# Six-axis industrial robot arm for hire

**Who needs it, and why**
- A rental firm hires out robot cells to small factories for palletising parts and light welding. Units are moved often and set up by new users. Snagged cables and crashes cause most of the repairs.

**Work to be done**
- Payload 6 kg at the tool face, gripper included; reach 892 mm from the base axis to the wrist centre
- Repeatability ±0.1 mm
- Base turns through at least 300°; base, shoulder and elbow reach at least 200°/s
- Two shifts a day at full load
- Holds its pose when the power fails

**Size and mass**
- Upper arm at most 250 mm wide and forearm at most 150 mm, to work between fixture posts
- At most 50 kg, so that two people can lift it

**What it must fit**
- Existing stands: four M10 bolts on a 170 mm square, with two 8 mm dowels midway along opposite sides
- Tools to ISO 9409-1-31.5-4-M5
- The firm's cabinets: six 220 V AC drives, for 2150 W of motors in all. Their leads end in a size 10B power connector with 42 contacts and an M12 signal connector with 17
- Two 4 mm air lines at 6 bar, brought through to the forearm

**Hard use**
- IP65 against dust and hosing
- No cable or hose outside the arm
- If base, shoulder or elbow overruns at full speed and load, only parts that the firm's workshop can replace may be spoilt

**Volume and cost**
- 300 arms a year
- Build cost at most USD 12,000, without the cabinet

---

**What the shoulder has to hold**

I start with the arm stretched out level, because it must hold that pose through two shifts. The tool face is then 0.936 m from the shoulder, so the load asks 6 × 9.81 × 0.936 = 55 N m. With my estimated link masses the arm adds about 84 N m, which makes 139 N m. I want this below the reducer's rated torque, not its peak.

Repeatability rules out ordinary planetary gearboxes: 3 arcminutes of backlash is 0.86 mm at 0.99 m. All six axes get strain wave reducers. At the shoulder (J2) a size 32 unit of 120:1 is rated at 178 N m. A 750 W motor gives 2.39 × 120 × 0.7 = 201 N m through it, so the reducer is the limit and the drive's current must be capped. Twelve M8 screws on a 66 mm circle, drawn to 20 kN each, slip at 12 × 20 × 0.15 × 33 = 1190 N m, against a peak of 459.

The elbow (J3) holds about 57 N m. A 400 W motor, a 1.25:1 belt and a size 25 reducer of 80:1 are rated at 82 N m, with eight M8 on a 40 mm circle that slip at 480 N m against a peak of 178. The base (J1) carries no weight in its direction of turning. Its 304 N m peak accelerates about 12.5 kg m² at 24 rad/s², so it reaches 200°/s in 0.15 s. It has the second 750 W motor, a belt and a size 32 reducer.

The J2 motor sits on its own axis. Its brake then holds the arm through the reducer alone, with no belt to break. The same layout fails at the elbow: the reducer's back lies 84 mm from the middle plane, and a 118 mm motor behind it would reach 202 mm, where half the permitted width is 125. So the J3 motor lies in the upper arm's middle and drives by belt.

**Twelve lines and no loose hose**

An outside hose pack would be cheaper, but it is just what gets snagged. Inside, twelve lines pass the base: power and encoder lines for five motors, and two air tubes. J1 and J4 therefore get hollow reducers, with acetal sleeves so that the lines never touch a spinning shaft. J2 and J3 have shafts on their axes, so the lines need another way through.

That settles the upper arm. A one-sided arm would be simpler, but it leaves no protected passage. I carry each joint on both sides: the reducer at one cheek, and a hollow hub with a thin-section bearing at the other, removable cheek. The lines pass through the hubs. Two rigid supports would fight each other, so the hub bearings have play, their inner rings slide, and the reducers alone locate the links.

At J1 at least 473 mm of harness lies free between its clips, so 170° of turn twists it by 359° per metre. Loose wires in braided sleeves take that better than sheathed cables.

The cabinet's connectors settle the wiring. Each motor needs three phases, an earth and two brake contacts: 36 of the 42. Six encoder pairs and a shared supply on four contacts need 16 of the 17, so a junction board behind the connector lid shares out the supply. Cells on it keep the turn counts.

**Two wrist motors in 150 mm**

An 84 mm motor right behind the tool flange would nearly double the 99 mm from wrist centre to tool face, and its cable would have to cross J5. Both wrist motors go into the forearm instead. They lie across it and face opposite ways, 159 and 96 mm behind the wrist, each with a 3 mm pitch belt. J6 then needs a cross shaft and two mitre gears, and the controller must correct J6 when J5 moves.

J5 holds about 6.7 N m against 15 rated. J4 meets the same load with the wrist bent, against 16. J6's 5.4 N m lets the load's centre lie 5.4 / 58.9 = 92 mm off its axis. The motors are 750, 750, 400, 100, 100 and 50 W: 2150 W in all.

The forearm hangs on J4's output bearing, which bears 187 N m. At rest it sees about 45. When J2 lifts the outstretched arm with its peak torque I estimate 172, which is close. When J2 drives it down, gravity helps: (172 − 45) × (459 + 139) / (459 − 139) − 45 = 192, which is too much.

**Cast housings at 300 a year**

The links are closed boxes with rooms for motors and cables. Milling them from solid would turn most of the metal into chips. Dies for twelve castings would not pay at this volume, and could not form the cored rooms. The cost aim therefore points to sand casting. Iron with the same walls would weigh 2.7 times as much, so I take A356 aluminium, with T6 heat treatment where it carries load.

Walls are about 5 mm, draft is 1.2° and machined faces get 3 mm of stock. Raw faces keep 3 mm from links that move past them. Where a wall lies between two bearing seats, a datum bore, cut with the first, lets the second be bored true to it. One forearm cover pattern serves both sides.

Flat lids and motor plates are laser cut; hubs, caps and sleeves are turned. Motors, belts and bearings are bought. The reducers have ratings usual for their sizes, but their housings are made to order, which costs lead time. For IP65, soft 1.5 mm gaskets are squeezed to 1.2 under the covers, and lip seals close J1 to J5. J6 has only the narrow gap of its reducer.

**When it is driven into its stops**

A rigid stop would send the blow into a casting or a reducer. At J1 and J3 I use soft 304 pins that bend. The J1 pin is 14 mm thick and is struck about 18.5 mm above its root. It yields fully at 205 × 14³ / 6 / 18.5 = 5.1 kN, while the drive can push with 304 / 0.104 = 2.9 kN, so leaning on the stop does not bend it. The margin is thin at its surface, which starts to yield at about 3.0 kN. J2 lands on polyurethane blocks, 30 mm high, screwed into the upper arm.

**Building and opening it**

The J1 reducer goes under the turret, and both go onto the pedestal. The J2 drive and hub follow, then the upper arm with its J3 drive, the elbow with J4, and the support cheek, which finds its place on its bearings before its screws are tightened. Neck, fork and wrist come next, then the wrist motors, the harness and the covers.

The motors of J3 to J6 lie under covers. For the J1 motor the arm must come off its stand, and for J2 the harness must be drawn out and the cheek and hub removed. I accept that for a compact shoulder.

**Against the brief**

- Payload: met at rest on every axis. Under J2's peak torque the J4 bearing has only 15 N m in hand on the way up, so a load centred more than about 60 mm ahead of the tool face needs gentler acceleration. On the way down it is overloaded: J2's current limit must be lowered, and by more for such a load.
- Reach: met, 55 + 370 + 467 = 892 mm.
- Repeatability: to be tested.
- Base turn: met, 340°. Speeds: the ratios allow 240°/s at J2 and 300 at J1 and J3, with motors at 4800 to 5060 rpm, but J1's drive is limited to 200, the least that the brief allows; to be tested under load.
- Two shifts: holding torques are below the rated ones; life is to be tested.
- Power failure: every motor has a brake; holding is to be tested. A torn belt at J3 to J6 would still let that joint drop. So the manual must have these belts changed after 4000 hours, a year of 250 days at 16 hours, and the life test must show that they last that long. The manual must also say, as a label on each side of the upper arm does, that nobody reaches under the arm unless it is propped. J4's belt runs round the harness, which must be drawn out of J4 to change it.
- Width: met, 222 mm at the upper arm and 133 at the forearm.
- Mass: about 40 kg by estimate; to be weighed.
- Stand (four 11 mm holes and two 8 mm dowel holes on the 170 mm square), tool flange (four M5 on 31.5 mm), cabinet power (2150 W), connectors (36 of 42 and 16 of 17 contacts) and air (two 4 mm tubes): met.
- IP65: missed at J6, to be tested elsewhere; the turret has a plugged port for a leak test. J6, without a lip seal, is the weak spot. An open gap isn't dust-tight, so J6 needs such a seal too, in a ring ahead of the reducer, whose own rim is too thin for it. How the ring is held has to be worked out, because the reducer's screws are reached through flutes in that rim. So have the neck on which the lip runs and the seal's drag, which takes some of J6's 5.4 N m.
- No outside lines: met for the arm's own. A gripper's air tubes still run outside from the forearm past the wrist, and a gripper's wires and a welding torch's cables along the whole arm. That misses the brief: the gripper's wires need a line inside the arm, from the power connector's six free contacts to the forearm, and a wider clamp in the upper arm, where ten lines fill the present one. Its way through the harness clips and J4's sleeve has to be worked out. Will the firm wire those contacts in its cabinets, and accept the rest outside?
- Overrun: to be tested. At the 300°/s that its ratio allows, J1 would bring about 172 J. At 5.1 kN its pin would have to give 34 mm, but it is struck 18.5 mm above its root. So J1's drive is limited to 200°/s, which leaves 172 × (200 / 300)² = 76 J, or 15 mm. If the drive still pushes, the pin must harden to 5.1 + 2.9 = 8 kN to stop the arm within that, and further for the rotor: a crash test must show that pin and pedestal bear it. J3's 12 mm pin, struck about 15.5 mm above its root, yields fully at 3.8 kN, but drive and weight can lean on it with (178 + 57) / 0.06 = 3.9 kN: it must be thicker, and its crash at 300°/s worked out. J2's blocks take about 150 J before the castings meet. The arm brings about 140, and a drive that still pushes adds at least 459 × 0.015 / 0.163 = 42, so they must be larger. J5 and J6 have no stops.
- Cost: not costed. Sand castings, the shared forearm cover and stock motor frames serve it; the made-to-order reducers don't. Quotes for all parts and the cost of assembly must be added up against the USD 12,000.

The first upper arms and forks need X-rays, because some thick places there are fed through thinner walls.

The model below has neither J6's seal nor the gripper's line, nor the changes to J2's current limit and blocks and to J3's pin. All hold up its release, and so does the firm's answer.

design.py (build123d, millimetres) builds the pieces and their assembly, and ends with product, the parts list, where each made piece names the folder of its shop programs. Its other words: bodies: what moves as one, the first standing still; joins: how the copies of a body hold; joints: a tree, each at 0 in the pose drawn; couples: gears, screws, belts and cables; cables: drawn only; order: each copy with the way it comes from, and how far; show: about six seconds of the product at work; stands: false if it is held, hung or bolted down; mounted: what a wall, door or bench holds; carries: the load of its use; yearly: how many are made in a year; spec: the ratings, loads, sizes and flows of such a product; drives: what moves each axis; tools: tool points with their payload. Part 1 of 5:

FILE: design.py
"""Six-axis industrial arm, 6 kg at 892 mm: cast aluminium links, AC servos, toothed belts and strain wave reducers."""

import math
from collections import namedtuple
from functools import cache

from build123d import *


# ---------------------------------------------------------------- axes and pose
SHOULDER_X, SHOULDER_Y = 55, 330  # J2, ahead of J1 and above the floor
UPPER_ARM = 370  # J2 to J3
ELBOW_OFFSET = 38  # J3 to the forearm's line
FOREARM = 465  # J3 to the wrist centre
HAND = 99  # wrist centre to the tool face
LEAN, RISE = 20.5, 22
J2_RANGE, J3_RANGE = (-85, 140), (-165, 63)  # the controller's limits, J2's from upright; they leave each stop its stroke before the links meet
OVERRUN = 1  # how far past a limit J2 and J3 meet their buffers

# Above the pedestal each link is drawn in side view: X forward, Y up, Z toward the belt side.
BASE = Location()
TURRET = Rot(90, 0, 0)
ARM = TURRET * Pos(SHOULDER_X, SHOULDER_Y) * Rot(0, 0, LEAN)
ELBOW = ARM * Pos(0, UPPER_ARM) * Rot(0, 0, RISE - LEAN)
FORE = ELBOW * Pos(0, ELBOW_OFFSET)
WRIST = FORE * Pos(FOREARM, 0)
FLIP = Rot(180, 0, 0)
FLAT, ALONG = Plane.XY, Plane.YZ
UPRIGHT = Plane((0, 0, 0), x_dir=(1, 0, 0), z_dir=(0, 1, 0))
ON_J2 = Plane((SHOULDER_X, SHOULDER_Y, 0))
ON_J3 = Plane((0, UPPER_ARM, 0))
ON_J4 = Plane((0, ELBOW_OFFSET, 0), x_dir=(0, 1, 0), z_dir=(1, 0, 0))
ON_J5 = Plane((FOREARM, 0, 0))

# ---------------------------------------------------------------- shop sizes
WALL = 5  # cast walls
STOCK = 3  # machining stock on castings
PRINT = 20  # length of core prints
DRAFT = math.tan(math.radians(1.2))
FIT = 0.04  # play of a pilot in its seat, taken off the made shaft or added round a bought one
PILOT = 0.02  # the same where a support bearing must run in line with a reducer
TIGHT, K5 = 0.02, 0.006  # interference of a dowel or a large outer ring in its bore, and of a small inner ring on its ground shaft
COAT = 0.03  # what 30 microns of hard anodising add to a diameter
RAW_GAP = 3  # least room between a face that stays as cast and a link that moves past it
LIP = 0.2  # interference of a seal's lip on its track
LEAD = 0.5  # lead-in chamfer
GASKET, SQUEEZED = 1.5, 1.2  # soft NBR sheet of 40 Shore A, free and fitted; it follows a cover between its screws
PITCH = {3: 0.5, 4: 0.7, 5: 0.8, 6: 1, 8: 1.25}
CLEAR = {3: 3.4, 4: 4.5, 5: 5.5, 6: 6.6, 8: 9}
HEAD = {3: 5.5, 4: 7, 5: 8.5, 6: 10, 8: 13}
SOCKET = {3: 2.5, 4: 3, 5: 4, 6: 5, 8: 6}
KEY_OUT = {4: 1.5, 5: 2, 6: 2.5}  # how far a DIN 6885 key stands out of its shaft
UP = (Align.CENTER, Align.CENTER, Align.MIN)

# Features run along their plane's normal, from the mouth to the end.
Holes = namedtuple("Holes", "plane points d mouth end")
Taps = namedtuple("Taps", "plane points size mouth end")
Bore = namedtuple("Bore", "plane mouth steps")  # steps: (diameter, floor), with a third word for a seat that has a lead-in
Round = namedtuple("Round", "start outside inside lead radii", defaults=[LEAD, {}])  # a turned piece; both lists: (diameter, up to z); radii: of the corners (diameter, z)
Notch = namedtuple("Notch", "plane start end mouth floor")  # the cutter's centre runs from start to end
Pin = namedtuple("Pin", "d long at")
SEAT = "seat"

# Each joint has a pair of notches, which a 4 mm gauge key enters when the axis is at zero (arm upright, forearm level)
NOTCH, NOTCH_LONG = 4, 5


def polar(r, angle, x=0, y=0):
    return x + r * math.cos(math.radians(angle)), y + r * math.sin(math.radians(angle))


def ring(pcd, count, start=0):
    return [polar(pcd / 2, start + 360 * k / count) for k in range(count)]


def grid(xs, ys):
    return [(x, y) for x in xs for y in ys]


def zero_mark(plane, r, angle, face, way):
    """A notch in a rim, down to the radius r; it runs from the face along the axis."""
    return Notch(plane, polar(r + 2 * NOTCH, angle), polar(r + NOTCH / 2, angle), face, face + way * NOTCH_LONG)


def pin_hole(plane, pin, face, way, deep=None, play=-TIGHT):
    """The reamed hole in which a pin is pressed, to half its length if no depth is given."""
    return Holes(plane, [pin.at], pin.d + play, face, face + way * (deep or pin.long / 2))


def mirrored(half):
    """The upper half of an outline, from right to left, and its image below."""
    return half + [(x, -y, *rest) for x, y, *rest in half[::-1] if y]


def rounded(corners, radius):
    """The corner circles (x, y, r) of an anticlockwise polygon; r is negative in a hollow corner."""
    circles = []
    for before, here, after in zip(corners[-1:] + corners, corners, corners[1:] + corners[:1]):
        a, b = ((Vector(*p) - Vector(*here)).normalized() for p in (before, after))
        centre = Vector(*here) + (a + b).normalized() * radius / math.sin(math.radians(a.get_angle(b) / 2))
        circles.append((centre.X, centre.Y, math.copysign(radius, b.cross(a).Z)))
    return circles


def oblong(x0, x1, y0, y1, radius):
    return rounded([(x0, y0), (x1, y0), (x1, y1), (x0, y1)], radius)


# ---------------------------------------------------------------- bought drives
# Servo frames 40, 60 and 80 with brake, shaft seal and absolute encoder; the 40 frames are ordered with a short shaft.
# plugs: how far behind the flange the two sockets lie on the side; the 60 frame has them on its tail.
Servo = namedtuple("Servo", "frame length flange pcd screw screws spigot shaft reach key plugs")
SERVO_750 = Servo(80, 122, 8, 90, 6, 4, 70, 19, 35, 6, 38)
SERVO_400 = Servo(60, 118, 7, 70, 5, 4, 50, 14, 30, 5, None)
SERVO_100 = Servo(40, 95, 6, 46, 4, 2, 30, 8, 20, 0, 35)
SERVO_50 = SERVO_100._replace(length=84, plugs=30)
SHAFT_FLAT = 0.5  # depth of the flat on shafts without a key
PLUG_HIGH, PLUG_APART, PLUG_WIDE = 7, 11, 14

# The reducers have the ratings of catalogue units of their size, in housings to the sizes below, which are made to order.
# Each output has a dowel that clocks its link. Each cup's wave generator sits on its shaft through an Oldham coupling, which is not drawn
# Strain wave cup units: z runs from the back of the flange to the output face; dish is the room in the wave generator for its shaft's bearings.
Cup = namedtuple("Cup", "flange thick body length holes screw out out_holes out_screw pin disc centre teeth wave dish tip bore key end_screw oring")
CUP_32 = Cup(138, 10, 113, 57, ring(125, 12), 6, 90, ring(66, 12), 8, Pin(5, 10, (19.5, 0)), 15, 26, 80, (2, 29), None, 24, 19, 6, 6, (104, 2))
CUP_25 = Cup(100, 10, 80, 46, ring(91, 12, 15), 4, 64, ring(40, 8, 22.5), 8, Pin(4, 10, (27.5, 0)), 14, 20, 62, (11.5, 31), (37, 19.5), 28, 12, 0, 4, (72, 1.5))
CUP_17 = Cup(62, 6, 62, 27, ring(54, 6), 3, 48, ring(27, 6, 30), 4, Pin(4, 8, (-19, 0)), 7.5, 16, 43, (10, 22.5), (26.5, 13.5), 20, 8, 0, 3, (47, 1))
CUP_14 = Cup(68, 8, 62, 33, ring(62, 4, 37) + ring(62, 4, 53), 3, 53, ring(47, 8, 22.5), 3, Pin(3, 8, (-22, 0)), 10, 12, 35, (3, 15), None, 12, 8, 0, 3, (42, 1))
PROUD = 3  # every output stands this far out of its housing, as a pilot

# Strain wave hollow units: z runs from the flange's seat to the output face.
Hollow = namedtuple("Hollow", "flange thick body depth face holes screw out out_holes out_screw pin bore shaft hub hub_end hub_holes hub_screw")
HOLLOW_32 = Hollow(147, 11, 115, 27, 25, ring(132, 12, 15), 5, 97, ring(72, 12, 15), 5, Pin(6, 16, (36, 0)), 36, 44, 54, 46, ring(45, 6, 30), 4)
HOLLOW_20 = Hollow(86, 8, 74, 25.5, 19, ring(80, 12, 15), 3, 62, ring(46, 8, 22.5), 4, Pin(4, 8, (27, 0)), 21, 26, 34, -36, ring(27.5, 6, 30), 3)  # its flange is small, to lie inside the neck
J4_SINK = 3.2  # the J4 flange's screws lie below its face, out of the stop pin's way

# HTD belts: teeth of the driven pulley, the motor's pulley and the belt.
Belt = namedtuple("Belt", "pitch wide driven driver teeth")
BELT_1, BELT_3 = Belt(5, 12, 40, 32, 61), Belt(5, 9, 30, 24, 98)
BELT_4, BELT_5, BELT_6 = Belt(3, 6, 48, 30, 82), Belt(3, 6, 30, 30, 136), Belt(3, 6, 30, 30, 94)
# HTD 3M and 5M: the belt's tooth (high, nose radius) and the pulley's groove (deep, root radius, flank angle, tip radius).
Tooth = namedtuple("Tooth", "land back high nose deep root flank tip rim")
TOOTH = {3: Tooth(0.38, 0.8, 1.17, 0.87, 1.3, 0.91, 15, 0.3, 1), 5: Tooth(0.57, 1.1, 2.06, 1.49, 2.2, 1.6, 6, 0.46, 1.2)}


def pitch_radius(pitch, teeth):
    return pitch * teeth / (2 * math.pi)


def centres(belt):
    """The distance between the pulleys at which the belt is taut."""
    r1, r2 = pitch_radius(belt.pitch, belt.driven), pitch_radius(belt.pitch, belt.driver)
    free = belt.pitch * belt.teeth - math.pi * (r1 + r2)
    return (free + math.sqrt(free**2 - 8 * (r1 - r2) ** 2)) / 4


# Sealed ball bearings (bore, outside, width) and slim lip seals moulded to order (shaft, bore, width).
BEARING_698, BEARING_6001 = (8, 19, 6), (12, 28, 8)
# The three support bearings have C3 play. Only their outer rings are pressed; the inner rings slide on hard anodised journals, so the reducers alone locate the links.
# That leaves 0.04 of radial freedom. The seats are bored in line, or from a datum bore that is probed from both sides (0.01), and each pilot
# adds 0.01 at most: 0.03 at J2 and J3, and 0.04 at J5.
BEARING_J2, BEARING_J3, BEARING_J5 = (100, 116, 8), (60, 78, 10), (50, 65, 7)
BEARING_PLAY = 0.04
SEAL_J1, SEAL_J2, SEAL_J3, SEAL_J4, SEAL_J5 = (147, 162, 7), (113, 127, 7), (80, 88, 5), (62, 70, 4), (62, 70, 4)
SEAL_J2_FAR, SEAL_J3_FAR, SEAL_J5_FAR = (100, 116, 7), (60, 78, 7), (50, 63, 4)
WASHER_M4, WASHER_M5, WASHER_M12, WASHER_M16 = (4.3, 9, 0.8), (5.3, 10, 1), (12.2, 16, 1.5), (16.2, 20, 1.5)  # nylon sealing washers
WASHER_M8 = (8.4, 15, 1.6)  # ISO 7092, hardened
EARTH_WASHER, EARTH_WASHER_TEETH = (5.3, 10, 0.6), 12  # DIN 6798 A, drawn pressed flat
END_CAP, DATUM = (13, 4.5), 12  # the cap closes a driver's way, or a reamed datum bore
# DIN 472 circlips by their bore; wide: opposite the gap.
Circlip = namedtuple("Circlip", "groove thick wide lug hole gap grams")
CIRCLIP = {19: Circlip(20, 1, 2.2, 4.1, 2, 5, 0.8), 28: Circlip(29.4, 1.2, 2.9, 4.8, 2, 5.4, 1.8)}

# Rubber-lined P-clips: the lower leg lies on z = 0, the harness runs along Y, and the screw stands at +X.
Clip = namedtuple("Clip", "d wide band liner screw reach end run arc")
# Each is 0.5 to 0.9 smaller than its bundle, which packs into 12.5 in the fork, 13.7 in the elbow and 16.9 at J1.
CLIP_12, CLIP_13, CLIP_16 = Clip(12, 12, 0.8, 1.5, 5, 13.5, 19.5, 5.9, 289), Clip(13, 12, 0.8, 1.5, 5, 14, 20, 6.2, 290), Clip(16, 12, 0.8, 1.5, 5, 14.5, 20.5, 7, 294)
CLIP_BEND, CLIP_RIM, CLIP_GAP = 1.5, 1.2, 0.2


def clip_axis(clip):
    return clip.d / 2 + clip.liner + clip.band


def clip_seat(clip, middle, up, toward):
    """The seat of a clip that holds the harness at the middle point; toward is the way to its screw."""
    return Plane(Vector(middle) - Vector(up) * clip_axis(clip), x_dir=toward, z_dir=up)


def clip_tap(clip, seat, deep):
    return Taps(seat, [(clip.reach, 0)], clip.screw, 0, -deep)


# A shaft in two bearings between a lip and a circlip: z runs inward from the cap's outer face.
Spindle = namedtuple("Spindle", "bearing lip gap length out into screw key")
SPINDLE_3 = Spindle(BEARING_6001, 1.5, 5, 25, -13, 34.5, 4, 4)
SPINDLE_5 = Spindle(BEARING_698, 1, 2, 17.5, -9.5, 25, 3, 0)
SPINDLE_6 = Spindle(BEARING_698, 2, 11, 28, -10, 41, 3, 0)
KEY_LONG = 10
MITRE_MODULE, MITRE_TEETH, MITRE_FACE, MITRE_BACK, MITRE_HUB = 1, 20, 4.5, 21, 16
SHIM = (8.1, 14, 0.2)  # DIN 988; each is picked from 0.1, 0.15, 0.2, 0.25 and 0.3 to bring its gear within 0.05 of its mounting distance

# ---------------------------------------------------------------- pedestal
FOOT, FOOT_HIGH, FOOT_CORNER, FOOT_BOLTS = 210, 15, 16, 170
PEDESTAL_HIGH, COLLAR_R = 199, 91
TRUNK_FRONT, TRUNK_SIDE, TRUNK_CORNER = 100, 95, (93, 90)  # the trunk where it meets the foot
FLUTE_X, FLUTE_Y, FLUTE_R = 66, 60, 16
BOX_BACK, BOX_HALF, BOX_EAVE, BOX_RIDGE, BOX_TOP = -138, 62, 146, 26, 177
STOP_X, STOP_DEEP, STOP_PRESS = 104, 26, 0.05
NOSE_PIN, NOSE_PIN_OUT = Pin(12, 40, (STOP_X, 0)), 8
STOP_PIN = Pin(14, PEDESTAL_HIGH - BOX_TOP + STOP_DEEP, (-STOP_X, 0))
STOP_BOSS, STOP_BOSS_UNDER = oblong(-STOP_X - 11, -STOP_X + 10, -20, 20, 5), BOX_TOP - STOP_DEEP - 7
DECK_UNDER, J1_FACE = 168, 180
J1_SEAT = J1_FACE + HOLLOW_32.face
J1_MOTOR_X, J1_MOTOR_Z, J1_PLATE, J1_BELT_Z = -centres(BELT_1), 130, 6, 154
J1_SLOTS = grid((-20, 20), (-46, 46))
J1_BOSSES = [(J1_MOTOR_X + x, y) for x, y in J1_SLOTS]
J1_RELIEF, J1_RELIEF_TOP = [(J1_MOTOR_X + slide, 0, 14) for slide in (-2, 2)], J1_MOTOR_Z + SERVO_750.reach + 5  # cast in the deck, over the motor's shaft
EARTH_AT, LID_EARTH = [(26, -45), (44, -28)], (-40, 56)  # under the deck a screw each for the earth leads of main connector and lid, and the lid's own
PEDESTAL_HARNESS = (-8, 64.5, 122)
PEDESTAL_CLIP = clip_seat(CLIP_16, PEDESTAL_HARNESS, (0, 0, -1), (0, -1, 0))
PEDESTAL_CLIP_TAP = clip_tap(CLIP_16, PEDESTAL_CLIP, 12)
FLOOR_RECESS, FLOOR_SHEET = 6, 2
FLOOR_OUTLINE = mirrored([(40, 36, 28), (-84, 41, 25), (-102, 28, 22)])
FLOOR_SCREWS = mirrored([(62.5, 17), (57.5, 50), (26, 58.7), (-8, 59.3), (-42.5, 59.8), (-77, 60.4), (-106, 47), (-118.5, 17)])
LID_SHEET = 5
LID_OUTLINE = rounded([(-BOX_HALF, 1), (BOX_HALF, 1), (BOX_HALF, BOX_EAVE), (BOX_RIDGE, BOX_TOP), (-BOX_RIDGE, BOX_TOP), (-BOX_HALF, BOX_EAVE)], 16)
LID_SCREWS = grid((-56, 56), (22, 93, 140)) + [(0, 7.5), (0, 171)]
LID_X = BOX_BACK - SQUEEZED - LID_SHEET
PLUG_AT, PLUG_CUT, PLUG_PITCH = (18, 58), (35, 65), (32, 83)  # size 10B bulkhead housing of the main connector
PLUG_SCREWS = grid([PLUG_AT[0] + s * PLUG_PITCH[0] / 2 for s in (-1, 1)], [PLUG_AT[1] + s * PLUG_PITCH[1] / 2 for s in (-1, 1)])
AIR_INLETS, BULKHEAD_THREAD = grid((-40, -18), (26,)), 12
SIGNAL_AT, SIGNAL_THREAD, SIGNAL_DEEP = (-22, 75), 16, 12  # the encoders' screened connector
BOARD_Z, BOARD_THICK, STANDOFF = 119, 1.6, 6
BOARD_OUTLINE = rounded([(-44, -31), (44, -31), (44, 21), (35, 31.5), (-35, 31.5), (-44, 21)], 3)
BOARD_HOLES = grid((-40, 40), (-27, 15))
ENCODER_PLUGS, HEADER_AT = grid((25, -25), (-26, -18.5, -11)), (0, -25)
CELLS_AT = grid((0,), (21.5, 3.5))
CELL_PEGS = [(x + s * 23.24, y - s * 6) for x, y in CELLS_AT for s in (-1, 1)]  # holes for the AA cells' holders
BOARD_POSTS = [(y, BOARD_Z + z) for y, z in BOARD_HOLES]

LID_SHEET_TAPS = [Taps(FLAT, PLUG_SCREWS, 4, 0, LID_SHEET), Taps(FLAT, BOARD_POSTS, 3, 0, LID_SHEET), Taps(FLAT, [LID_EARTH], 5, 0, LID_SHEET)]
FOOT_HOLES = Holes(FLAT, grid((-FOOT_BOLTS / 2, FOOT_BOLTS / 2), (-FOOT_BOLTS / 2, FOOT_BOLTS / 2)), 11, 0, FOOT_HIGH)
FOOT_SPOTS = Holes(FLAT, FOOT_HOLES.points, 24, FOOT_HIGH, FOOT_HIGH - 1.5)
FOOT_DOWELS = Holes(FLAT, [(0, -85), (0, 85)], 8, 0, 10)
FLOOR_TAPS = Taps(FLAT, FLOOR_SCREWS, 4, FLOOR_RECESS, FLOOR_RECESS + 7)
LID_TAPS = Taps(ALONG, LID_SCREWS, 4, BOX_BACK, BOX_BACK + 7.5)
J1_WELL = Bore(FLAT, PEDESTAL_HIGH, [(SEAL_J1[1], PEDESTAL_HIGH - SEAL_J1[2], SEAT), (152, J1_FACE + 2), (HOLLOW_32.out + FIT, J1_FACE, SEAT), (56, DECK_UNDER - STOCK)])
DECK_HOLES = Holes(FLAT, HOLLOW_32.out_holes, CLEAR[5], J1_FACE, DECK_UNDER - 2)
DECK_SPOTS = Holes(FLAT, HOLLOW_32.out_holes, 14, DECK_UNDER - 2, DECK_UNDER)
J1_BOSS_SPOTS = Holes(FLAT, J1_BOSSES + EARTH_AT, 16, J1_MOTOR_Z + J1_PLATE - STOCK, J1_MOTOR_Z + J1_PLATE)
J1_BOSS_TAPS = Taps(FLAT, J1_BOSS_SPOTS.points, 5, J1_MOTOR_Z + J1_PLATE, J1_MOTOR_Z + J1_PLATE + 11.5)
SLEEVE_SCREWS = ring(50, 3, 60)
DECK_PIN = pin_hole(FLAT, HOLLOW_32.pin, J1_FACE, -1)
STOP_HOLE = pin_hole(FLAT, STOP_PIN, BOX_TOP, -1, STOP_DEEP, 0)
PEDESTAL_MARK = zero_mark(FLAT, COLLAR_R - 3, 90, PEDESTAL_HIGH, -1)

# ---------------------------------------------------------------- turret
COLLAR_UNDER, COLLAR_TOP = PEDESTAL_HIGH + 1, 237
DRUM_R, DRUM_HALF = 77, 69
DRUM_NEAR = DRUM_HALF + 1 - RAW_GAP  # the near cheek stays as cast
THROAT, THROAT_HALF = [(-30, 230), (58, 230), (100, 285), (55, 345), (16, 320)], 65
HOOD_HALF, NOSE_HALF, NOSE_FRONT = 45, 15, 113
SLOPE_ANGLE, VENT_ANGLE = 61, 42
SLOPE = Plane((-72, 238, 0), x_dir=(*polar(1, SLOPE_ANGLE), 0), z_dir=(*polar(1, SLOPE_ANGLE + 90), 0))  # the turret cover's seat
HATCH_OUTLINE, HATCH_SHEET = oblong(11, 91, -42, 42, 16), 2
HATCH_SCREWS = grid((19.5, 82.5), (-33.5, 33.5)) + grid((51,), (-36, 36)) + grid((17, 85), (0,))  # with one in the middle of each side
PAD_X, PAD_Y, PAD_SPAN, PAD_R, PAD_FACE, PAD_PLATE = -10, 221, 62, 11, 92, 2
PAD_SCREWS = [(PAD_X + s * PAD_SPAN / 2, PAD_Y) for s in (-1, 1)]
VENT = Plane((0, 225, 0), x_dir=(0, 1, 0), z_dir=Vector(1, 0, 0).rotate(Axis.Y, -VENT_ANGLE))  # plugged hole in the collar, for the leak test
J2_FACE, BULKHEAD, HUB_SEAT = 86, 11, -60
J2_BACK = J2_FACE - CUP_32.length
J2_MOTOR_Z, J2_RIM = J2_BACK - BULKHEAD, J2_BACK - 18  # the rim keeps the reducer's screw holes blind
HUB_SCREWS, HUB_FLANGE = ring(127, 6), 8
SHOULDER_HUB = Round(0, [(CUP_32.flange - PILOT - COAT, HUB_FLANGE), (BEARING_J2[0] - FIT - COAT, 26)], [(92, 26)])
# The liner keeps the harness off the hub's edges, and leads it out where J2's range lies evenly to both sides of the arm's clamp
HUB_EXIT, EXIT_R, EXIT_WIDE, EXIT_HALF = 75, 37, 14, 17
LINER_FLANGE, LINER_WEB, LINER_LONG = 4, 3, 33
HUB_LINER = Round(0, [(112, LINER_FLANGE), (SHOULDER_HUB.inside[0][0] - 0.2, LINER_LONG)], [(88.6, LINER_LONG - LINER_WEB), (56, LINER_LONG)])
LINER_SCREWS = ring(104, 3, 0)
J2_PLUGS, HATCH_HALF = 215, 30  # the J2 motor's sockets look back and down past the hatch, 50 behind it
TURRET_HARNESS = (-4, 278, -2)
TURRET_CLIP = clip_seat(CLIP_16, TURRET_HARNESS, (-1, 0, 0), (0, 0, -1))
TURRET_CLIP_TAP = clip_tap(CLIP_16, TURRET_CLIP, 12)
# J2's rear buffer lands squarely on a flat behind the hood, which lies in a plane through J2 and is solid down to the J1 flange
LAND_ANGLE, LAND_R, LAND_LONG, LAND_HALF = 213.5, 163, 24, 32

COLLAR_BORE = Bore(UPRIGHT, COLLAR_UNDER, [(HOLLOW_32.flange + 2, J1_SEAT), (HOLLOW_32.body + FIT, 220, SEAT)])
COLLAR_TAPS = Taps(UPRIGHT, HOLLOW_32.holes, 5, J1_SEAT, J1_SEAT + 10)
NOSE_HOLE = pin_hole(UPRIGHT, NOSE_PIN, COLLAR_UNDER, 1, NOSE_PIN.long - NOSE_PIN_OUT)
COLLAR_MARK = zero_mark(UPRIGHT, COLLAR_R - 3, 90, COLLAR_UNDER, 1)
J2_MARK = (DRUM_R - 2.5, -20)
DRUM_MARK = zero_mark(ON_J2, *J2_MARK, -DRUM_HALF, 1)
DRUM_BORE = Bore(ON_J2, DRUM_NEAR, [(CUP_32.flange + 1.5, J2_BACK + 7, SEAT), (CUP_32.flange + PILOT, J2_BACK), (SERVO_750.spigot + FIT, J2_MOTOR_Z - STOCK - 1, SEAT)])
DRUM_TAPS = Taps(ON_J2, CUP_32.holes, 6, J2_BACK, J2_BACK - 11.5)
J2_MOTOR_TAPS = Taps(ON_J2, ring(SERVO_750.pcd, 4, J2_PLUGS + 45), 6, J2_BACK, J2_MOTOR_Z - STOCK)
HUB_BORE = Bore(ON_J2, -DRUM_HALF, [(CUP_32.flange, HUB_SEAT, SEAT)])
J2_MOTOR_FACE = Bore(ON_J2, J2_MOTOR_Z - STOCK, [(110, J2_MOTOR_Z)])
HUB_TAPS = Taps(ON_J2, HUB_SCREWS, 4, HUB_SEAT, HUB_SEAT + 7.5)
PAD_TAPS = Taps(FLAT, PAD_SCREWS, 4, PAD_FACE, PAD_FACE - 7.5)
HATCH_TAPS = Taps(SLOPE, HATCH_SCREWS, 4, 0, -6.5)
VENT_TAP = Taps(VENT, [(0, 0)], 5, COLLAR_R, COLLAR_R - WALL - 1)

# ---------------------------------------------------------------- upper arm
ELBOW_R, ARM_FRONT, ARM_BACK = 63, 24, -88
ARM_OUTLINE = [(0, 0, DRUM_R), (ARM_FRONT + 40, 122, -40), (ARM_FRONT + 40, 252, -40), (0, UPPER_ARM, ELBOW_R), (ARM_BACK + 200, 275, 200), (ARM_BACK + 300, 75, 300)]
CHEEK_IN, CHEEK_OUT = 70, 90
BOX_MIDDLE, FORK_FILLET = 186, 16
BOX_OUTLINE = [(30, BOX_MIDDLE, 10), (0, 244, 24), (-110, 258, 10), (-110, 174, 10), (-24, 127, 24), (-14, 141, 38)]  # the box between the cheeks
ARM_COVER_SCREWS = [(56.5, -43.5, -38), (19.5, 110, 15), (19, 260, -10), (48.5, 400.5, 32), (-63.5, 361, 162), (-82.5, 267, 180), (-82.5, 124, 180), (-73, 2, 194)]  # x, y, way out
ARM_CROWN = [(0, 0), (5, 0.2), (10, 1), (14.5, 3.4), (17.5, 7.8), (19, 14), (19.7, 21)]  # height, inset
ARM_HOLLOW = [(0, 3.6), (4.5, 3.8), (9, 4.5), (12.3, 6.4), (14.5, 9.8), (15.6, 15), (16.2, 21)]
ARM_SCALLOP = (8, 11)  # width, height of the screw's seat
WARNING, WARNING_AT = (50, 70, 0.2), (-32, 187)  # the label on the flat of each arm cover
J3_FACE, J3_BOSS, J3_CAP = 38, 62, 4
J3_BACK = J3_FACE + CUP_25.length
J3_CAP_Z, J3_BELT_Z, J3_MOTOR_Z, J3_PLATE = 90.5, 97.5, 73, 5
J3_MOTOR = Pos(0, UPPER_ARM) * Rot(0, 0, -100.5) * Pos(centres(BELT_3), 0)
ON_J3_MOTOR = Plane(J3_MOTOR)
J3_SLOTS = grid((-20, 20), (-38, 38))
# Inside the box, a rib joins each pair of the motor plate's bosses to an end wall, and feeds them as the casting freezes
FEED_RIB_WIDE, FEED_RIB_LONG, FEED_RIB_UNDER = 12, 105, J3_MOTOR_Z - 14
FEED_RIBS = [[(x, y, FEED_RIB_WIDE / 2), (x - math.copysign(FEED_RIB_LONG, x), y, FEED_RIB_WIDE / 2)] for x, y in J3_SLOTS if x * y < 0]
# The cheek has no dowels: it finds its place on its two bearings before the screws are tightened.
CHEEK_SCREWS = [(12, 142), (12, 186), (12, 232), (-30, 256), (-76, 250), (-76, 200), (-76, 152), (-24, 116)]
CHEEK_WINDOW = oblong(-62, 0, 165, 230, 8)
CHEEK_SEAT = -79
HARNESS_X, CLAMP_Y, CLAMP_SPAN = -38, 242, 44
CLAMP_SCREWS = grid((HARNESS_X - CLAMP_SPAN / 2, HARNESS_X + CLAMP_SPAN / 2), (CLAMP_Y,))
# J2's stops: two blocks of polyurethane, let into the box. One meets the land behind the hood; the other is crowned to follow the box's round, and meets the nose.
# Each gives half its height before the castings meet, which takes 150 J. The outstretched arm brings 89 J at full speed and load, 140 J with its weight and the rotor
Buffer = namedtuple("Buffer", "long wide high crown holes")
REAR_BUFFER, FRONT_BUFFER = Buffer(60, 24, 30, None, grid((-18, 18), (0,))), Buffer(60, 30, 30, 35, grid((21,), (-7.5, 7.5)))
BUFFER_PLATE, BUFFER_ROOM, BUFFER_WALL, BUFFER_SCREW = 3, 4, 14, 5
NOSE_R, NOSE_LEVER, NOSE_LEAN = 57, 103, 3  # the nose's face, ahead of J2 and below it
REAR_TOUCH, FRONT_TOUCH = J2_RANGE[0] - OVERRUN, J2_RANGE[1] + OVERRUN
REAR_SEAT = Plane(Rot(0, 0, LAND_ANGLE + REAR_TOUCH) * Location(Plane((LAND_R, -REAR_BUFFER.high, 0), x_dir=(0, 0, 1), z_dir=(0, 1, 0))))
FRONT_SEAT = Plane(Rot(0, 0, FRONT_TOUCH) * Pos(NOSE_R, -NOSE_LEVER) * Rot(0, 0, NOSE_LEAN) * Location(Plane((FRONT_BUFFER.high, 0, 0), x_dir=(0, 1, 0), z_dir=(-1, 0, 0))))
BUFFER_SEATS = [(REAR_BUFFER, REAR_SEAT), (FRONT_BUFFER, FRONT_SEAT)]
BUFFER_TAPS = [Taps(seat, buffer.holes, BUFFER_SCREW, 0, -8) for buffer, seat in BUFFER_SEATS]
SLEEVE_R, SLEEVE_ANGLE, BUFFER_SLEEVE = 60, 227, (18, 18)
J3_STOP, J3_SHANK, J3_STOP_DEEP, J3_STOP_ROOT = Pin(12, 39, polar(SLEEVE_R, SLEEVE_ANGLE, 0, UPPER_ARM)), 25, 18, 2
LUG_R, LUG_TOP = 65, 11 - CHEEK_IN
LUG_WIDE, LUG_PAST = 20, OVERRUN + math.degrees(math.asin(BUFFER_SLEEVE[0] / 2 / SLEEVE_R))
LUG_MIDDLES = [SLEEVE_ANGLE + LEAN - RISE + limit + side * (LUG_PAST + LUG_WIDE / 2) for limit, side in zip(J3_RANGE, (-1, 1))]
LUG_CUT, LUG_ARCS = (61, 20), [(middle - LUG_WIDE / 2, middle + LUG_WIDE / 2) for middle in LUG_MIDDLES]  # the path that mills the lugs to height
# A liner on the cheek reaches into the elbow's hub, so the harness bends over a rounded edge that doesn't turn against it
BELL_FLANGE, BELL_LONG, BELL_BORE, BELL_SCREWS = 2.5, 13, 40, ring(87, 3, 30)
ELBOW_LINER = Round(0, [(94, BELL_FLANGE), (BEARING_J3[1] - 5.2, BELL_FLANGE + 1.3), (50, BELL_LONG)], [(BELL_BORE, BELL_LONG)], radii={(BELL_BORE, 0): 10, (BELL_BORE, BELL_LONG): 2.5})
J3_MARK = (ELBOW_R - 3, LUG_MIDDLES[0])

SHOULDER_POCKET = Bore(FLAT, CHEEK_IN, [(SEAL_J2[1], CHEEK_IN + SEAL_J2[2], SEAT), (CUP_32.body + 2, J2_FACE - 2), (CUP_32.out + FIT, J2_FACE, SEAT)])
# Twelve M8 at J2 and eight at J3, drawn to 20 kN on hardened washers, slip at 1190 and 480 N m: 2.6 times the drives' peaks.
SHOULDER_TOP, SHOULDER_BOSS, SHOULDER_ISLAND = J2_FACE + 8, 86, 90
SHOULDER_CAP = (19, 6)  # closes the way to the J2 motor's end screw and the reducer's grease
SHOULDER_WAY = Bore(FLAT, SHOULDER_TOP, [(SHOULDER_CAP[0], SHOULDER_TOP - SHOULDER_CAP[1], SEAT), (14, J2_FACE - 1)])
SHOULDER_HOLES = Holes(FLAT, CUP_32.out_holes, CLEAR[CUP_32.out_screw], SHOULDER_TOP, J2_FACE - 1)
SHOULDER_PIN = pin_hole(FLAT, CUP_32.pin, J2_FACE, 1)
J3_BORE = Bore(ON_J3, CHEEK_OUT, [(CUP_25.flange + 1, J3_BACK - CUP_25.thick), (CUP_25.body + FIT, J3_BOSS - 1, SEAT)])
J3_TAPS = Taps(ON_J3, CUP_25.holes, 4, J3_BACK - CUP_25.thick, J3_BOSS)
J3_PLATE_SPOTS = Holes(ON_J3_MOTOR, J3_SLOTS, 16, J3_MOTOR_Z + STOCK, J3_MOTOR_Z)
J3_PLATE_TAPS = Taps(ON_J3_MOTOR, J3_SLOTS, 5, J3_MOTOR_Z, J3_MOTOR_Z - 9)
ARM_COVER_TAPS = Taps(FLAT, [s[:2] for s in ARM_COVER_SCREWS], 4, CHEEK_OUT, CHEEK_OUT - 9.5)
BOX_TAPS = Taps(FLAT, CHEEK_SCREWS, 6, -CHEEK_IN, -CHEEK_IN + 13)
J2_FAR_BORE = Bore(FLAT, -CHEEK_IN, [(BEARING_J2[1] - TIGHT, -CHEEK_IN - SEAL_J2_FAR[2] - BEARING_J2[2], SEAT), (BEARING_J2[1] - 5, -CHEEK_OUT)])
J3_FAR_BORE = Bore(ON_J3, -CHEEK_IN, [(BEARING_J3[1] - TIGHT, -CHEEK_IN - SEAL_J3_FAR[2] - BEARING_J3[2], SEAT), (BEARING_J3[1] - 5, -CHEEK_OUT)])
CHEEK_HOLES = Holes(FLAT, CHEEK_SCREWS, CLEAR[6], -CHEEK_IN, CHEEK_SEAT - 2)
CHEEK_SPOTS = Holes(FLAT, CHEEK_SCREWS, 11, -CHEEK_OUT, CHEEK_SEAT)
J3_STOP_SEAT = Bore(Plane((*J3_STOP.at, 0)), -CHEEK_IN, [(J3_SHANK, -CHEEK_IN - J3_STOP_DEEP, SEAT), (J3_SHANK - 4, -CHEEK_OUT - 1)])
BELL_TAPS = Taps(ON_J3, BELL_SCREWS, 3, -CHEEK_OUT, -CHEEK_OUT + 7)
CHEEK_MARKS = [zero_mark(FLAT, *J2_MARK, -CHEEK_IN, -1), zero_mark(ON_J3, *J3_MARK, -CHEEK_IN, -1)]
CHEEK_COVER_TAPS = ARM_COVER_TAPS._replace(mouth=-CHEEK_OUT, end=-ARM_COVER_TAPS.end)
CLAMP_TAPS = Taps(FLAT, CLAMP_SCREWS, 4, -CHEEK_OUT, -CHEEK_OUT + 8)

# ---------------------------------------------------------------- elbow
OCTAGON_HIGH, OCTAGON_WIDE, BEVEL_HIGH, BEVEL_WIDE = 48, 46, 20, 14  # half sizes of the forearm's section, and its bevels
J4_SEAT, ELBOW_BACK, ELBOW_UNDER = 76, -52, -57
ELBOW_TOP = ELBOW_OFFSET + OCTAGON_HIGH
HUB_R, HUB_NEAR, HUB_FAR = 48, J3_BOSS - RAW_GAP, -CHEEK_IN + 2
ELBOW_HUB = Round(0, [(86 - PILOT - COAT, HUB_FLANGE), (BEARING_J3[0] - FIT - COAT, 28)], [(52, 28)])
ELBOW_HUB_SEAT, ELBOW_HUB_SCREWS, ELBOW_MOUTH = HUB_FAR + HUB_FLANGE, ring(75, 6, 30), 60
RIB_POCKETS, POCKET_FRONT, POCKET_DEEP = [(-3, 10), (14, 25), (29, 40), (44, 58)], 63, 8
PADS_X, PAD_HIGH, PAD_HOLES = (10, 46), 5, 20
J3_WALL, ELBOW_INSIDE = 31.5, (-32, 27)
ELBOW_HARNESS = (-22, 22, -24)
ELBOW_CLIP = clip_seat(CLIP_13, ELBOW_HARNESS, (-1, 0, 0), (0, 1, 0))
ELBOW_CLIP_TAP = clip_tap(CLIP_13, ELBOW_CLIP, 12)
J4_STOP_R, J4_STOP_ANGLE, J4_LUG, J4_STOP_LEVER, J4_STOP_FREE = 40.5, 30, 6, 5, 12
NECK_STOP = Pin(6, 35, polar(J4_STOP_R, J4_STOP_ANGLE))
J4_MARK = (OCTAGON_HIGH - 2, 180)
J4_MOTOR_X, J4_BELT_X, SMALL_PLATE = 21, 38, 4
J4_MOTOR_Y = ELBOW_OFFSET - centres(BELT_4)
J4_SLOTS = [(28, -12), (28, 12), (-12, -26)]
J4_BOSSES = [(J4_MOTOR_Y + y, z) for y, z in J4_SLOTS]
ELBOW_COVER_SCREWS = [(-47.5, -39, -90), (-47.5, 39, 90), (30, -39, -90), (30, 39, 90)]
ELBOW_CROWN = [(0, 0, 0), (7, 0.4, 5), (14, 1.2, 11), (20, 3, 18), (25, 6.5, 26), (27, 11, 31)]  # height, inset, more inset at the top
ELBOW_HOLLOW = [(0, 3.7, 1), (7, 4.2, 8), (13, 5, 13.5), (18, 6.6, 19.5), (22, 9.6, 27), (23.3, 13, 32)]
ELBOW_SCALLOP = (8, 7)

J3_RECESS = Bore(FLAT, HUB_NEAR, [(SEAL_J3[1], HUB_NEAR - SEAL_J3[2], SEAT), (CUP_25.body + 2, J3_FACE + 2), (CUP_25.out + PILOT, J3_FACE, SEAT)])
ELBOW_DATUM, ELBOW_CAP_SEAT = Holes(FLAT, [(0, 0)], DATUM, J3_FACE, ELBOW_INSIDE[1] - 2), Bore(FLAT, J3_FACE, [(END_CAP[0], J3_FACE - END_CAP[1], SEAT)])
J3_HOLES = Holes(FLAT, CUP_25.out_holes, CLEAR[CUP_25.out_screw], J3_FACE, ELBOW_INSIDE[1])
J3_SPOTS = Holes(FLAT, CUP_25.out_holes, WASHER_M8[1] + 1, ELBOW_INSIDE[0], J3_WALL)
ELBOW_PIN = pin_hole(FLAT, CUP_25.pin, J3_FACE, -1)
ELBOW_HUB_BORE = Bore(FLAT, HUB_FAR, [(ELBOW_HUB.outside[0][0] + PILOT + COAT, ELBOW_HUB_SEAT, SEAT)])
ELBOW_HUB_TAPS = Taps(FLAT, ELBOW_HUB_SCREWS, 4, ELBOW_HUB_SEAT, ELBOW_HUB_SEAT + 7.5)
LUG_MARK, CHIN_MARK = zero_mark(FLAT, *J3_MARK, LUG_TOP, 1), zero_mark(ON_J4, *J4_MARK, J4_SEAT, -1)
J4_BORE = Bore(ON_J4, J4_SEAT, [(HOLLOW_20.body + FIT, J4_SEAT - HOLLOW_20.depth - 1.5, SEAT)])
J4_TAPS = Taps(ON_J4, HOLLOW_20.holes, 3, J4_SEAT, J4_SEAT - 8)
J4_BOSS_SPOTS = Holes(ALONG, J4_BOSSES, 11, J4_MOTOR_X + SMALL_PLATE - 2, J4_MOTOR_X + SMALL_PLATE)
J4_BOSS_TAPS = Taps(ALONG, J4_BOSSES, 4, J4_MOTOR_X + SMALL_PLATE, J4_BELT_X - 6)
ELBOW_COVER_TAPS = Taps(ALONG, [s[:2] for s in ELBOW_COVER_SCREWS], 4, ELBOW_BACK, ELBOW_BACK + 9.5)
ELBOW_PAD_TAPS = Taps(UPRIGHT, grid(PADS_X, (-PAD_HOLES, PAD_HOLES)), 4, ELBOW_TOP + PAD_HIGH, ELBOW_TOP + PAD_HIGH - 5.5)

# ---------------------------------------------------------------- neck and fork
NECK_BACK, NECK_FRONT, NECK_HOLES_X = J4_SEAT + 1, 192, (99, 167)
J4_FACE = J4_SEAT + HOLLOW_20.face
NECK_FLOOR, NECK_WALL, NECK_FLANGE, FORK_SPIGOT = J4_FACE - 2, J4_FACE + 9, NECK_FRONT - 11, 56
# The fork's screws lie under its covers, so it comes off the neck with the wrist and both motors in place
FORK_SCREWS, FORK_END, FORK_FLANGE, FORK_SEAT = grid((-20, 20), (-27, 27)), NECK_FRONT - 3, NECK_FRONT + 14, 235
FORK_THROAT, FORK_RUN_OUT = 36, 0.6  # ahead of the flange the inner bevels run out with the outer ones, which keeps the corners' wall even
FORK_PIN = Pin(4, 10, (-38, 0))
FORK_HARNESS = (238, -CLIP_12.reach, 0)
FORK_CLIP = clip_seat(CLIP_12, FORK_HARNESS, (0, 0, 1), (0, 1, 0))
FORK_CLIP_TAP = clip_tap(CLIP_12, FORK_CLIP, 10)
COVER_BACK, WRIST_R, PRONG_IN = 222, 43, 35
FORK_WALL = 405  # four caps close the driver's ways to the fork's screws
PRONG_PAD = FOREARM - 41  # from here on the prongs' inner faces are milled
FORE_COVER_SCREWS = [(x, y, math.copysign(out, y)) for x, y, out in mirrored([(*polar(38, 70, FOREARM), 70), (377, 43, 90), (237, 40, 120)])]
FORE_CROWN = [(0, 0, 0), (4, 0.4, 3.5), (8, 1.5, 10), (12, 4, 21), (15.3, 8.5, 32), (17.7, 15.5, 40), (19, 24, 44), (19.4, 33, 46)]  # height, inset, more inset at the back
FORE_HOLLOW = [(0, 3.6, 1), (3.5, 4, 11), (7, 5, 21), (10, 7, 30), (12.4, 10.5, 37), (14.3, 16.5, 42), (15.5, 24.5, 45), (15.9, 33, 46)]
FORE_SCALLOP = (8, 6)
PORT_X, PORT_SEAT, PORT_BORE = 259, OCTAGON_HIGH + 1, 22
PORT_SCREWS, AIR_PORTS = [(-15, 0), (15, 0)], [(0, -5), (0, 5)]
ON_PORT = Plane((PORT_X, 0, 0), x_dir=(1, 0, 0), z_dir=(0, 1, 0))
J5_MOTOR_X, J6_MOTOR_X, LEDGE, WRIST_BELT_Z = FOREARM - centres(BELT_5), FOREARM - centres(BELT_6), 40, 56
WRIST_SLOTS, WRIST_PLATE = grid((-12, 12), (-30, 30)), oblong(-22, 22, -36, 36, 6)
J5_CAP, J5_CAP_RIM = 5, 3
J5_FACE = OCTAGON_WIDE - CUP_17.length
# An O-ring round the J5 reducer seals its seat in the prong, which the cap's notches leave open; the groove: root diameter, width, middle
J5_SEAT_ORING, J5_GROOVE, J5_GROOVE_WIDE, J5_GROOVE_Z = (59, 1.5), 59.7, 2, 8
J5_CAP_SCREWS = [polar(35, a) for a in (-145, -105, -35, 35, 105, 145)]
RELIEF_R, RELIEF_WIDE, RELIEF_DEEP = 34.5, 10, 7  # milled in the forearm cover, over the J5 cap and its screws
RELIEF_ARCS = [(-125, -88), (-52, 52), (88, 125)]

NECK_BORE = Bore(ALONG, NECK_BACK, [(HOLLOW_20.flange + 1, NECK_FLOOR), (HOLLOW_20.out + FIT, J4_FACE, SEAT), (32.1, J4_FACE + 2), (26, NECK_WALL + STOCK, SEAT)])
NECK_MOUTH = Bore(ALONG, NECK_FRONT, [(FORK_SPIGOT, NECK_FRONT - 4, SEAT), (54, NECK_FLANGE - 1)])
NECK_WALL_FACE = Bore(ALONG, NECK_WALL + STOCK, [(53.8, NECK_WALL)])
NECK_WALL_HOLES = Holes(ALONG, HOLLOW_20.out_holes, CLEAR[HOLLOW_20.out_screw], J4_FACE, NECK_WALL + STOCK)
NECK_FLANGE_TAPS = Taps(ALONG, FORK_SCREWS, 6, NECK_FRONT, NECK_FLANGE)
NECK_PIN, NECK_FORK_PIN = pin_hole(ALONG, HOLLOW_20.pin, J4_FACE, 1), pin_hole(ALONG, FORK_PIN, NECK_FRONT, -1)
NECK_STOP_SEAT = J4_FACE - PROUD + J4_STOP_LEVER
NECK_STOP_ROOM = Bore(ALONG.shift_origin((0, *NECK_STOP.at)), NECK_BACK, [(16, NECK_STOP_SEAT)])

NECK_STOP_HOLE = pin_hole(ALONG, NECK_STOP, NECK_STOP_SEAT, 1, NECK_STOP.long - J4_STOP_FREE)
NECK_MARK = zero_mark(ALONG, *J4_MARK, NECK_BACK, 1)
NECK_TAPS = [Taps(FLAT, grid(NECK_HOLES_X, (0,)), 4, s * OCTAGON_WIDE, s * (OCTAGON_WIDE - 6)) for s in (1, -1)]
FORK_HOLES = Holes(ALONG, FORK_SCREWS, CLEAR[6], NECK_FRONT, FORK_SEAT + STOCK)
FORK_PIN_HOLE = pin_hole(ALONG, FORK_PIN, NECK_FRONT, 1, FORK_PIN.long / 2 + 1, TIGHT)
FORK_SEATS = [[(FORK_SEAT + 5, y - 8), (FORK_SEAT + 5, y + 8)] for y, _ in FORK_SCREWS[::2]]  # the paths of a 10 mm cutter, from either side
FORK_SEAT_FLOOR = FORK_SCREWS[1][1] - 6
FORK_CAP_SEATS = [Bore(ALONG.shift_origin((0, y, z)), FORK_WALL, [(END_CAP[0], FORK_WALL - END_CAP[1], SEAT), (11, FORK_WALL - 14)]) for y, z in FORK_SCREWS]
FORK_MARK = Notch(UPRIGHT, (FOREARM, PRONG_IN - NOTCH), (FOREARM, PRONG_IN + NOTCH), WRIST_R + 2, WRIST_R - 2)
J5_BORE = Bore(ON_J5, OCTAGON_WIDE, [(CUP_17.body + PILOT, PRONG_IN, SEAT)])
J5_FAR_BORE = Bore(ON_J5, -OCTAGON_WIDE, [(BEARING_J5[1] - TIGHT, -OCTAGON_WIDE + BEARING_J5[2], SEAT), (SEAL_J5_FAR[1], -PRONG_IN)])
J5_CAP_TAPS = Taps(ON_J5, J5_CAP_SCREWS, 3, OCTAGON_WIDE, OCTAGON_WIDE - 8)
FORE_COVER_TAPS = [Taps(FLAT, [p[:2] for p in FORE_COVER_SCREWS], 3, s * OCTAGON_WIDE, s * (OCTAGON_WIDE - 6.5)) for s in (1, -1)]
LEDGE_TAPS = [Taps(Plane((x, 0, 0)), WRIST_SLOTS, 4, s * LEDGE, s * (LEDGE - 8)) for x, s in ((J5_MOTOR_X, 1), (J6_MOTOR_X, -1))]
PORT_HOLE = Bore(ON_PORT, PORT_SEAT, [(PORT_BORE, 36, SEAT)])
PORT_TAPS = Taps(ON_PORT, PORT_SCREWS, 3, PORT_SEAT, PORT_SEAT - 7.5)

# ---------------------------------------------------------------- wrist
WRIST_HUB_R, WRIST_HALF = 39, PRONG_IN - 1
J6_SEAT = 48
J6_FACE = J6_SEAT + CUP_14.length
GEAR_CAP = 50  # outer faces of both gear caps, from the wrist centre
WRIST_FLOOR, SLEEVE_PILOT, J6_PILOT = 11.5, 36, 30
SUPPORT_SCREWS = ring(43, 6, 30)
J6_CAP_FLANGE, CAP_PIN_R, CAP_PIN_OUT = 4, 20, 2  # a dowel keeps the J6 bearing cap from turning
CAP_PIN = Pin(3, 8, polar(CAP_PIN_R, 180 / MITRE_TEETH))
J5_RECESS = Bore(FLAT, WRIST_HALF, [(SEAL_J5[1], WRIST_HALF - SEAL_J5[2], SEAT), (CUP_17.body + 2, J5_FACE + 2), (CUP_17.out + PILOT, J5_FACE, SEAT)])
WRIST_DATUM, WRIST_CAP_SEAT = Holes(FLAT, [(0, 0)], DATUM, J5_FACE, WRIST_FLOOR - STOCK - 1), Bore(FLAT, J5_FACE, [(END_CAP[0], J5_FACE - END_CAP[1], SEAT)])
GEAR_ROOM = Bore(FLAT, -WRIST_HALF, [(SLEEVE_PILOT, WRIST_FLOOR, SEAT)])
NOSE_BORE = Bore(ALONG, J6_SEAT, [(50.2, J6_SEAT - J6_CAP_FLANGE), (J6_PILOT, 9, SEAT)])
J5_HOLES = Holes(FLAT, CUP_17.out_holes, CLEAR[4], J5_FACE, WRIST_FLOOR - STOCK)
J5_SINKS = Holes(FLAT, CUP_17.out_holes, 7.5, WRIST_FLOOR, WRIST_FLOOR + 4)
SUPPORT_TAPS = Taps(FLAT, SUPPORT_SCREWS, 3, -WRIST_HALF, -WRIST_HALF + 8.5)
NOSE_TAPS = Taps(ALONG, CUP_14.holes, 3, J6_SEAT, J6_SEAT - 9)
WRIST_PIN = pin_hole(FLAT, CUP_17.pin, J5_FACE, -1)
CAP_PIN_HOLE = pin_hole(ALONG, CAP_PIN, J6_SEAT - J6_CAP_FLANGE, -1, CAP_PIN.long - CAP_PIN_OUT)
WRIST_MARK = zero_mark(FLAT, WRIST_HUB_R - 2.5, 90, -WRIST_HALF, 1)

# Tool face to ISO 9409-1-31.5-4-M5; z runs from it toward the reducer.
TOOL_SPIGOT, TOOL_FLOOR = 6, HAND - J6_FACE
TOOL_FLANGE = Round(0, [(40, TOOL_SPIGOT), (CUP_14.body, TOOL_FLOOR + 2)], [(20, 6), (0, TOOL_FLOOR), (CUP_14.out + FIT, TOOL_FLOOR + 2)])
TOOL_TAPS = Taps(FLAT, ring(31.5, 4, 45), 5, 0, 9)
TOOL_PIN = Holes(FLAT, [(15.75, 0)], 5, 0, 7)
TOOL_SINKS = Holes(FLAT, CUP_14.out_holes, 6, TOOL_SPIGOT, TOOL_SPIGOT + 4.2)
TOOL_HOLES = Holes(FLAT, CUP_14.out_holes, CLEAR[3], TOOL_SPIGOT, TOOL_FLOOR)
FLANGE_PIN = pin_hole(FLAT, CUP_14.pin, TOOL_FLOOR, -1)
J6_MARK_R = CUP_14.body / 2 - 2.5
TOOL_MARK = zero_mark(FLAT, J6_MARK_R, 90, TOOL_FLOOR + 2, -1)


# ---------------------------------------------------------------- small turned pieces
def cap(spindle, outside):
    """A bearing cap: the lip, the seat for both bearings, and the given outside."""
    return Round(0, outside, [(spindle.bearing[1] - 2.5, spindle.lip), (spindle.bearing[1], spindle.length)])


def seats(spindle):
    """Where the two bearings and the circlip begin."""
    wide = spindle.bearing[2]
    return spindle.lip, spindle.lip + wide + spindle.gap, spindle.lip + 2 * wide + spindle.gap


def clip_groove(spindle):
    groove, thick, *_ = CIRCLIP[spindle.bearing[1]]
    return groove, seats(spindle)[2], seats(spindle)[2] + thick + 0.1


def shaft(spindle):
    d, outer, wide = spindle.bearing
    first, second, clip = seats(spindle)
    return Round(spindle.out, [(d - FIT, first), (d + K5, first + wide), (d + 0.3 * (outer - d), second), (d + K5, clip), (d - FIT, spindle.into)], [])


def pulley_blank(belt, unit, long, register):
    """The teeth are milled all round, so the blank is a little over their tips."""
    return Round(0, [(2 * (pitch_radius(belt.pitch, belt.driven) - TOOTH[belt.pitch].land) + 0.2, long)], [(unit.bore + 0.5, long - register), (unit.hub + FIT, long)])


J3_CAP_TOP = J3_CAP_Z - J3_BACK - J3_CAP
J3_INPUT_CAP = cap(SPINDLE_3, [(38, J3_CAP_TOP), (CUP_25.flange, J3_CAP_TOP + J3_CAP), (CUP_25.teeth + 2 - FIT, J3_CAP_TOP + J3_CAP + 3), (35, SPINDLE_3.length)])
J5_INPUT_CAP = cap(SPINDLE_5, [(CUP_17.body, J5_CAP - J5_CAP_RIM), (76, J5_CAP), (CUP_17.teeth + 2 - FIT, J5_CAP + 2), (25, SPINDLE_5.length)])
J6_BEARING_CAP = cap(SPINDLE_6, [(CUP_14.teeth + 2 - FIT, GEAR_CAP - J6_SEAT), (50, GEAR_CAP - J6_SEAT + J6_CAP_FLANGE), (J6_PILOT - FIT, SPINDLE_6.length)])
J6_CAP_HOLE = Holes(FLAT, [(CAP_PIN_R, 0)], CAP_PIN.d + 0.2, J6_BEARING_CAP.outside[1][1], J6_BEARING_CAP.outside[1][1] - CAP_PIN_OUT - 0.3)
SUPPORT_FLOAT = 0.8  # between the sleeve's flange and the J5 support bearing
SUPPORT_SLEEVE = cap(SPINDLE_6, [(54, GEAR_CAP - OCTAGON_WIDE - SUPPORT_FLOAT), (BEARING_J5[0] - FIT - COAT, GEAR_CAP - WRIST_HALF), (SLEEVE_PILOT - PILOT - COAT, SPINDLE_6.length)])
GEAR_SHIM_Z = GEAR_CAP - MITRE_BACK - SHIM[2]
GEAR_SPACER = Round(seats(SPINDLE_6)[2], [(10.5, GEAR_SHIM_Z)], [(SHIM[0], GEAR_SHIM_Z)], 0.1)  # it passes the circlip's lugs by 0.65
J1_PULLEY, J4_PULLEY = pulley_blank(BELT_1, HOLLOW_32, 14, 2), pulley_blank(BELT_4, HOLLOW_20, 7, 1.5)
J1_SLEEVE = Round(0, [(58, 3), (HOLLOW_32.bore - 2, 97)], [(30, 97)])
J4_SLEEVE = Round(0, [(32, 2), (HOLLOW_20.bore - 2, 76)], [(16, 76)])
STOP_BLANK = Round(0, [(STOP_PIN.d + STOP_PRESS, STOP_PIN.long)], [])
J3_STOP_BLANK = Round(0, [(J3_SHANK + STOP_PRESS, J3_STOP_DEEP), (J3_STOP.d, J3_STOP.long)], [], radii={(J3_STOP.d, J3_STOP_DEEP): J3_STOP_ROOT})
PORT_PLATE = Round(0, [(40, 3.5), (PORT_BORE - FIT, 11)], [])
AIR_TAPS, PORT_HOLES = Taps(FLAT, AIR_PORTS, 5, 0, PORT_PLATE.outside[-1][1]), Holes(FLAT, PORT_SCREWS, CLEAR[3], 0, PORT_PLATE.outside[0][1])
J3_CAP_HOLES = Holes(FLAT, CUP_25.holes, CLEAR[4], J3_CAP_TOP, J3_CAP_TOP + J3_CAP)
J5_CAP_HOLES = Holes(FLAT, CUP_17.holes + J5_CAP_SCREWS, CLEAR[3], 0, J5_CAP)
J5_CAP_NOTCHES = Holes(FLAT, [(x - FOREARM, y) for x, y, _ in FORE_COVER_SCREWS if x > FOREARM], 18, 0, J5_CAP)
SUPPORT_HOLES, SUPPORT_SINKS = Holes(FLAT, SUPPORT_SCREWS, CLEAR[3], 0, GEAR_CAP - WRIST_HALF), Holes(FLAT, SUPPORT_SCREWS, 6, 0, 2.2)
HUB_UNDER_HEAD = 3.8
LINER_HOLES, LINER_TAPS = Holes(FLAT, LINER_SCREWS, CLEAR[3], 0, LINER_FLANGE), Taps(FLAT, LINER_SCREWS, 3, 0, HUB_FLANGE)
J1_SLEEVE_HOLES = Holes(FLAT, SLEEVE_SCREWS, CLEAR[3], 0, J1_SLEEVE.outside[0][1])
BELL_HOLES = Holes(FLAT, BELL_SCREWS, CLEAR[3], 0, BELL_FLANGE)
CLAMP_SHEET, CLAMP_WIDE, TIE_SPAN, TIE_WIDE, TIE_HIGH = 2, 12, 25, 4.8, 10.8


# ================================================================ modelling helpers
def outline(circles, inset=0, z=0, plane=FLAT):
    """The face inside a band that runs anticlockwise round the circles (x, y, r)."""
    turns = [math.degrees(math.atan2(b[1] - a[1], b[0] - a[0]) - math.acos((a[2] - b[2]) / math.dist(a[:2], b[:2]))) for a, b in zip(circles, circles[1:] + circles[:1])]
    arcs = []
    for (x, y, r), first, last in zip(circles, turns[-1:] + turns, turns):
        sweep = (last - first) % 360 if r > 0 else -((first - last) % 360)
        arcs.append([plane.from_local_coords((*polar(r - inset, first + sweep * part, x, y), z)) for part in (0, 0.5, 1)])
    edges = []
    for arc, following in zip(arcs, arcs[1:] + arcs[:1]):
        edges += [Edge.make_three_point_arc(*arc), Edge.make_line(arc[2], following[0])]
    return Face(Wire(edges))


def lofted(faces, ruled=True):
    return Solid.make_loft([face.outer_wire() for face in faces], ruled)


def prism(circles, z0, z1, inset=0, draft=0, plane=FLAT):
    """The outline drawn from z0 to z1; with draft it narrows on the way."""
    return lofted([outline(circles, inset, z0, plane), outline(circles, inset + draft * abs(z1 - z0), z1, plane)])


def parted(circles, half, inset=0, draft=DRAFT):
    """The outline drawn both ways from the parting at Z = 0; it has its size at the ends."""
    return lofted([outline(circles, inset, -half), outline(circles, inset - draft * half), outline(circles, inset, half)])


def softened(solid, radius):
    """The solid with the edges of its two end faces rounded."""
    faces = solid.faces().sort_by(Axis.Z)
    return solid.fillet(radius, faces[0].edges() + faces[-1].edges())


def polygon(points, z=0, plane=FLAT):
    return Face(Wire.make_polygon([plane.from_local_coords((x, y, z)) for x, y in points]))


def turned(points, plane=FLAT, radii=()):
    """A solid of revolution about the plane's normal, through (diameter, z)."""
    section = Face(Wire.make_polygon([plane.from_local_coords((d / 2, 0, z)) for d, z in points]))
    for (d, z), radius in dict(radii).items():
        section = section.fillet_2d(radius, section.vertices().sort_by_distance(plane.from_local_coords((d / 2, 0, z)))[:1])
    return Solid.revolve(section, 360, Axis(plane.origin, plane.z_dir))
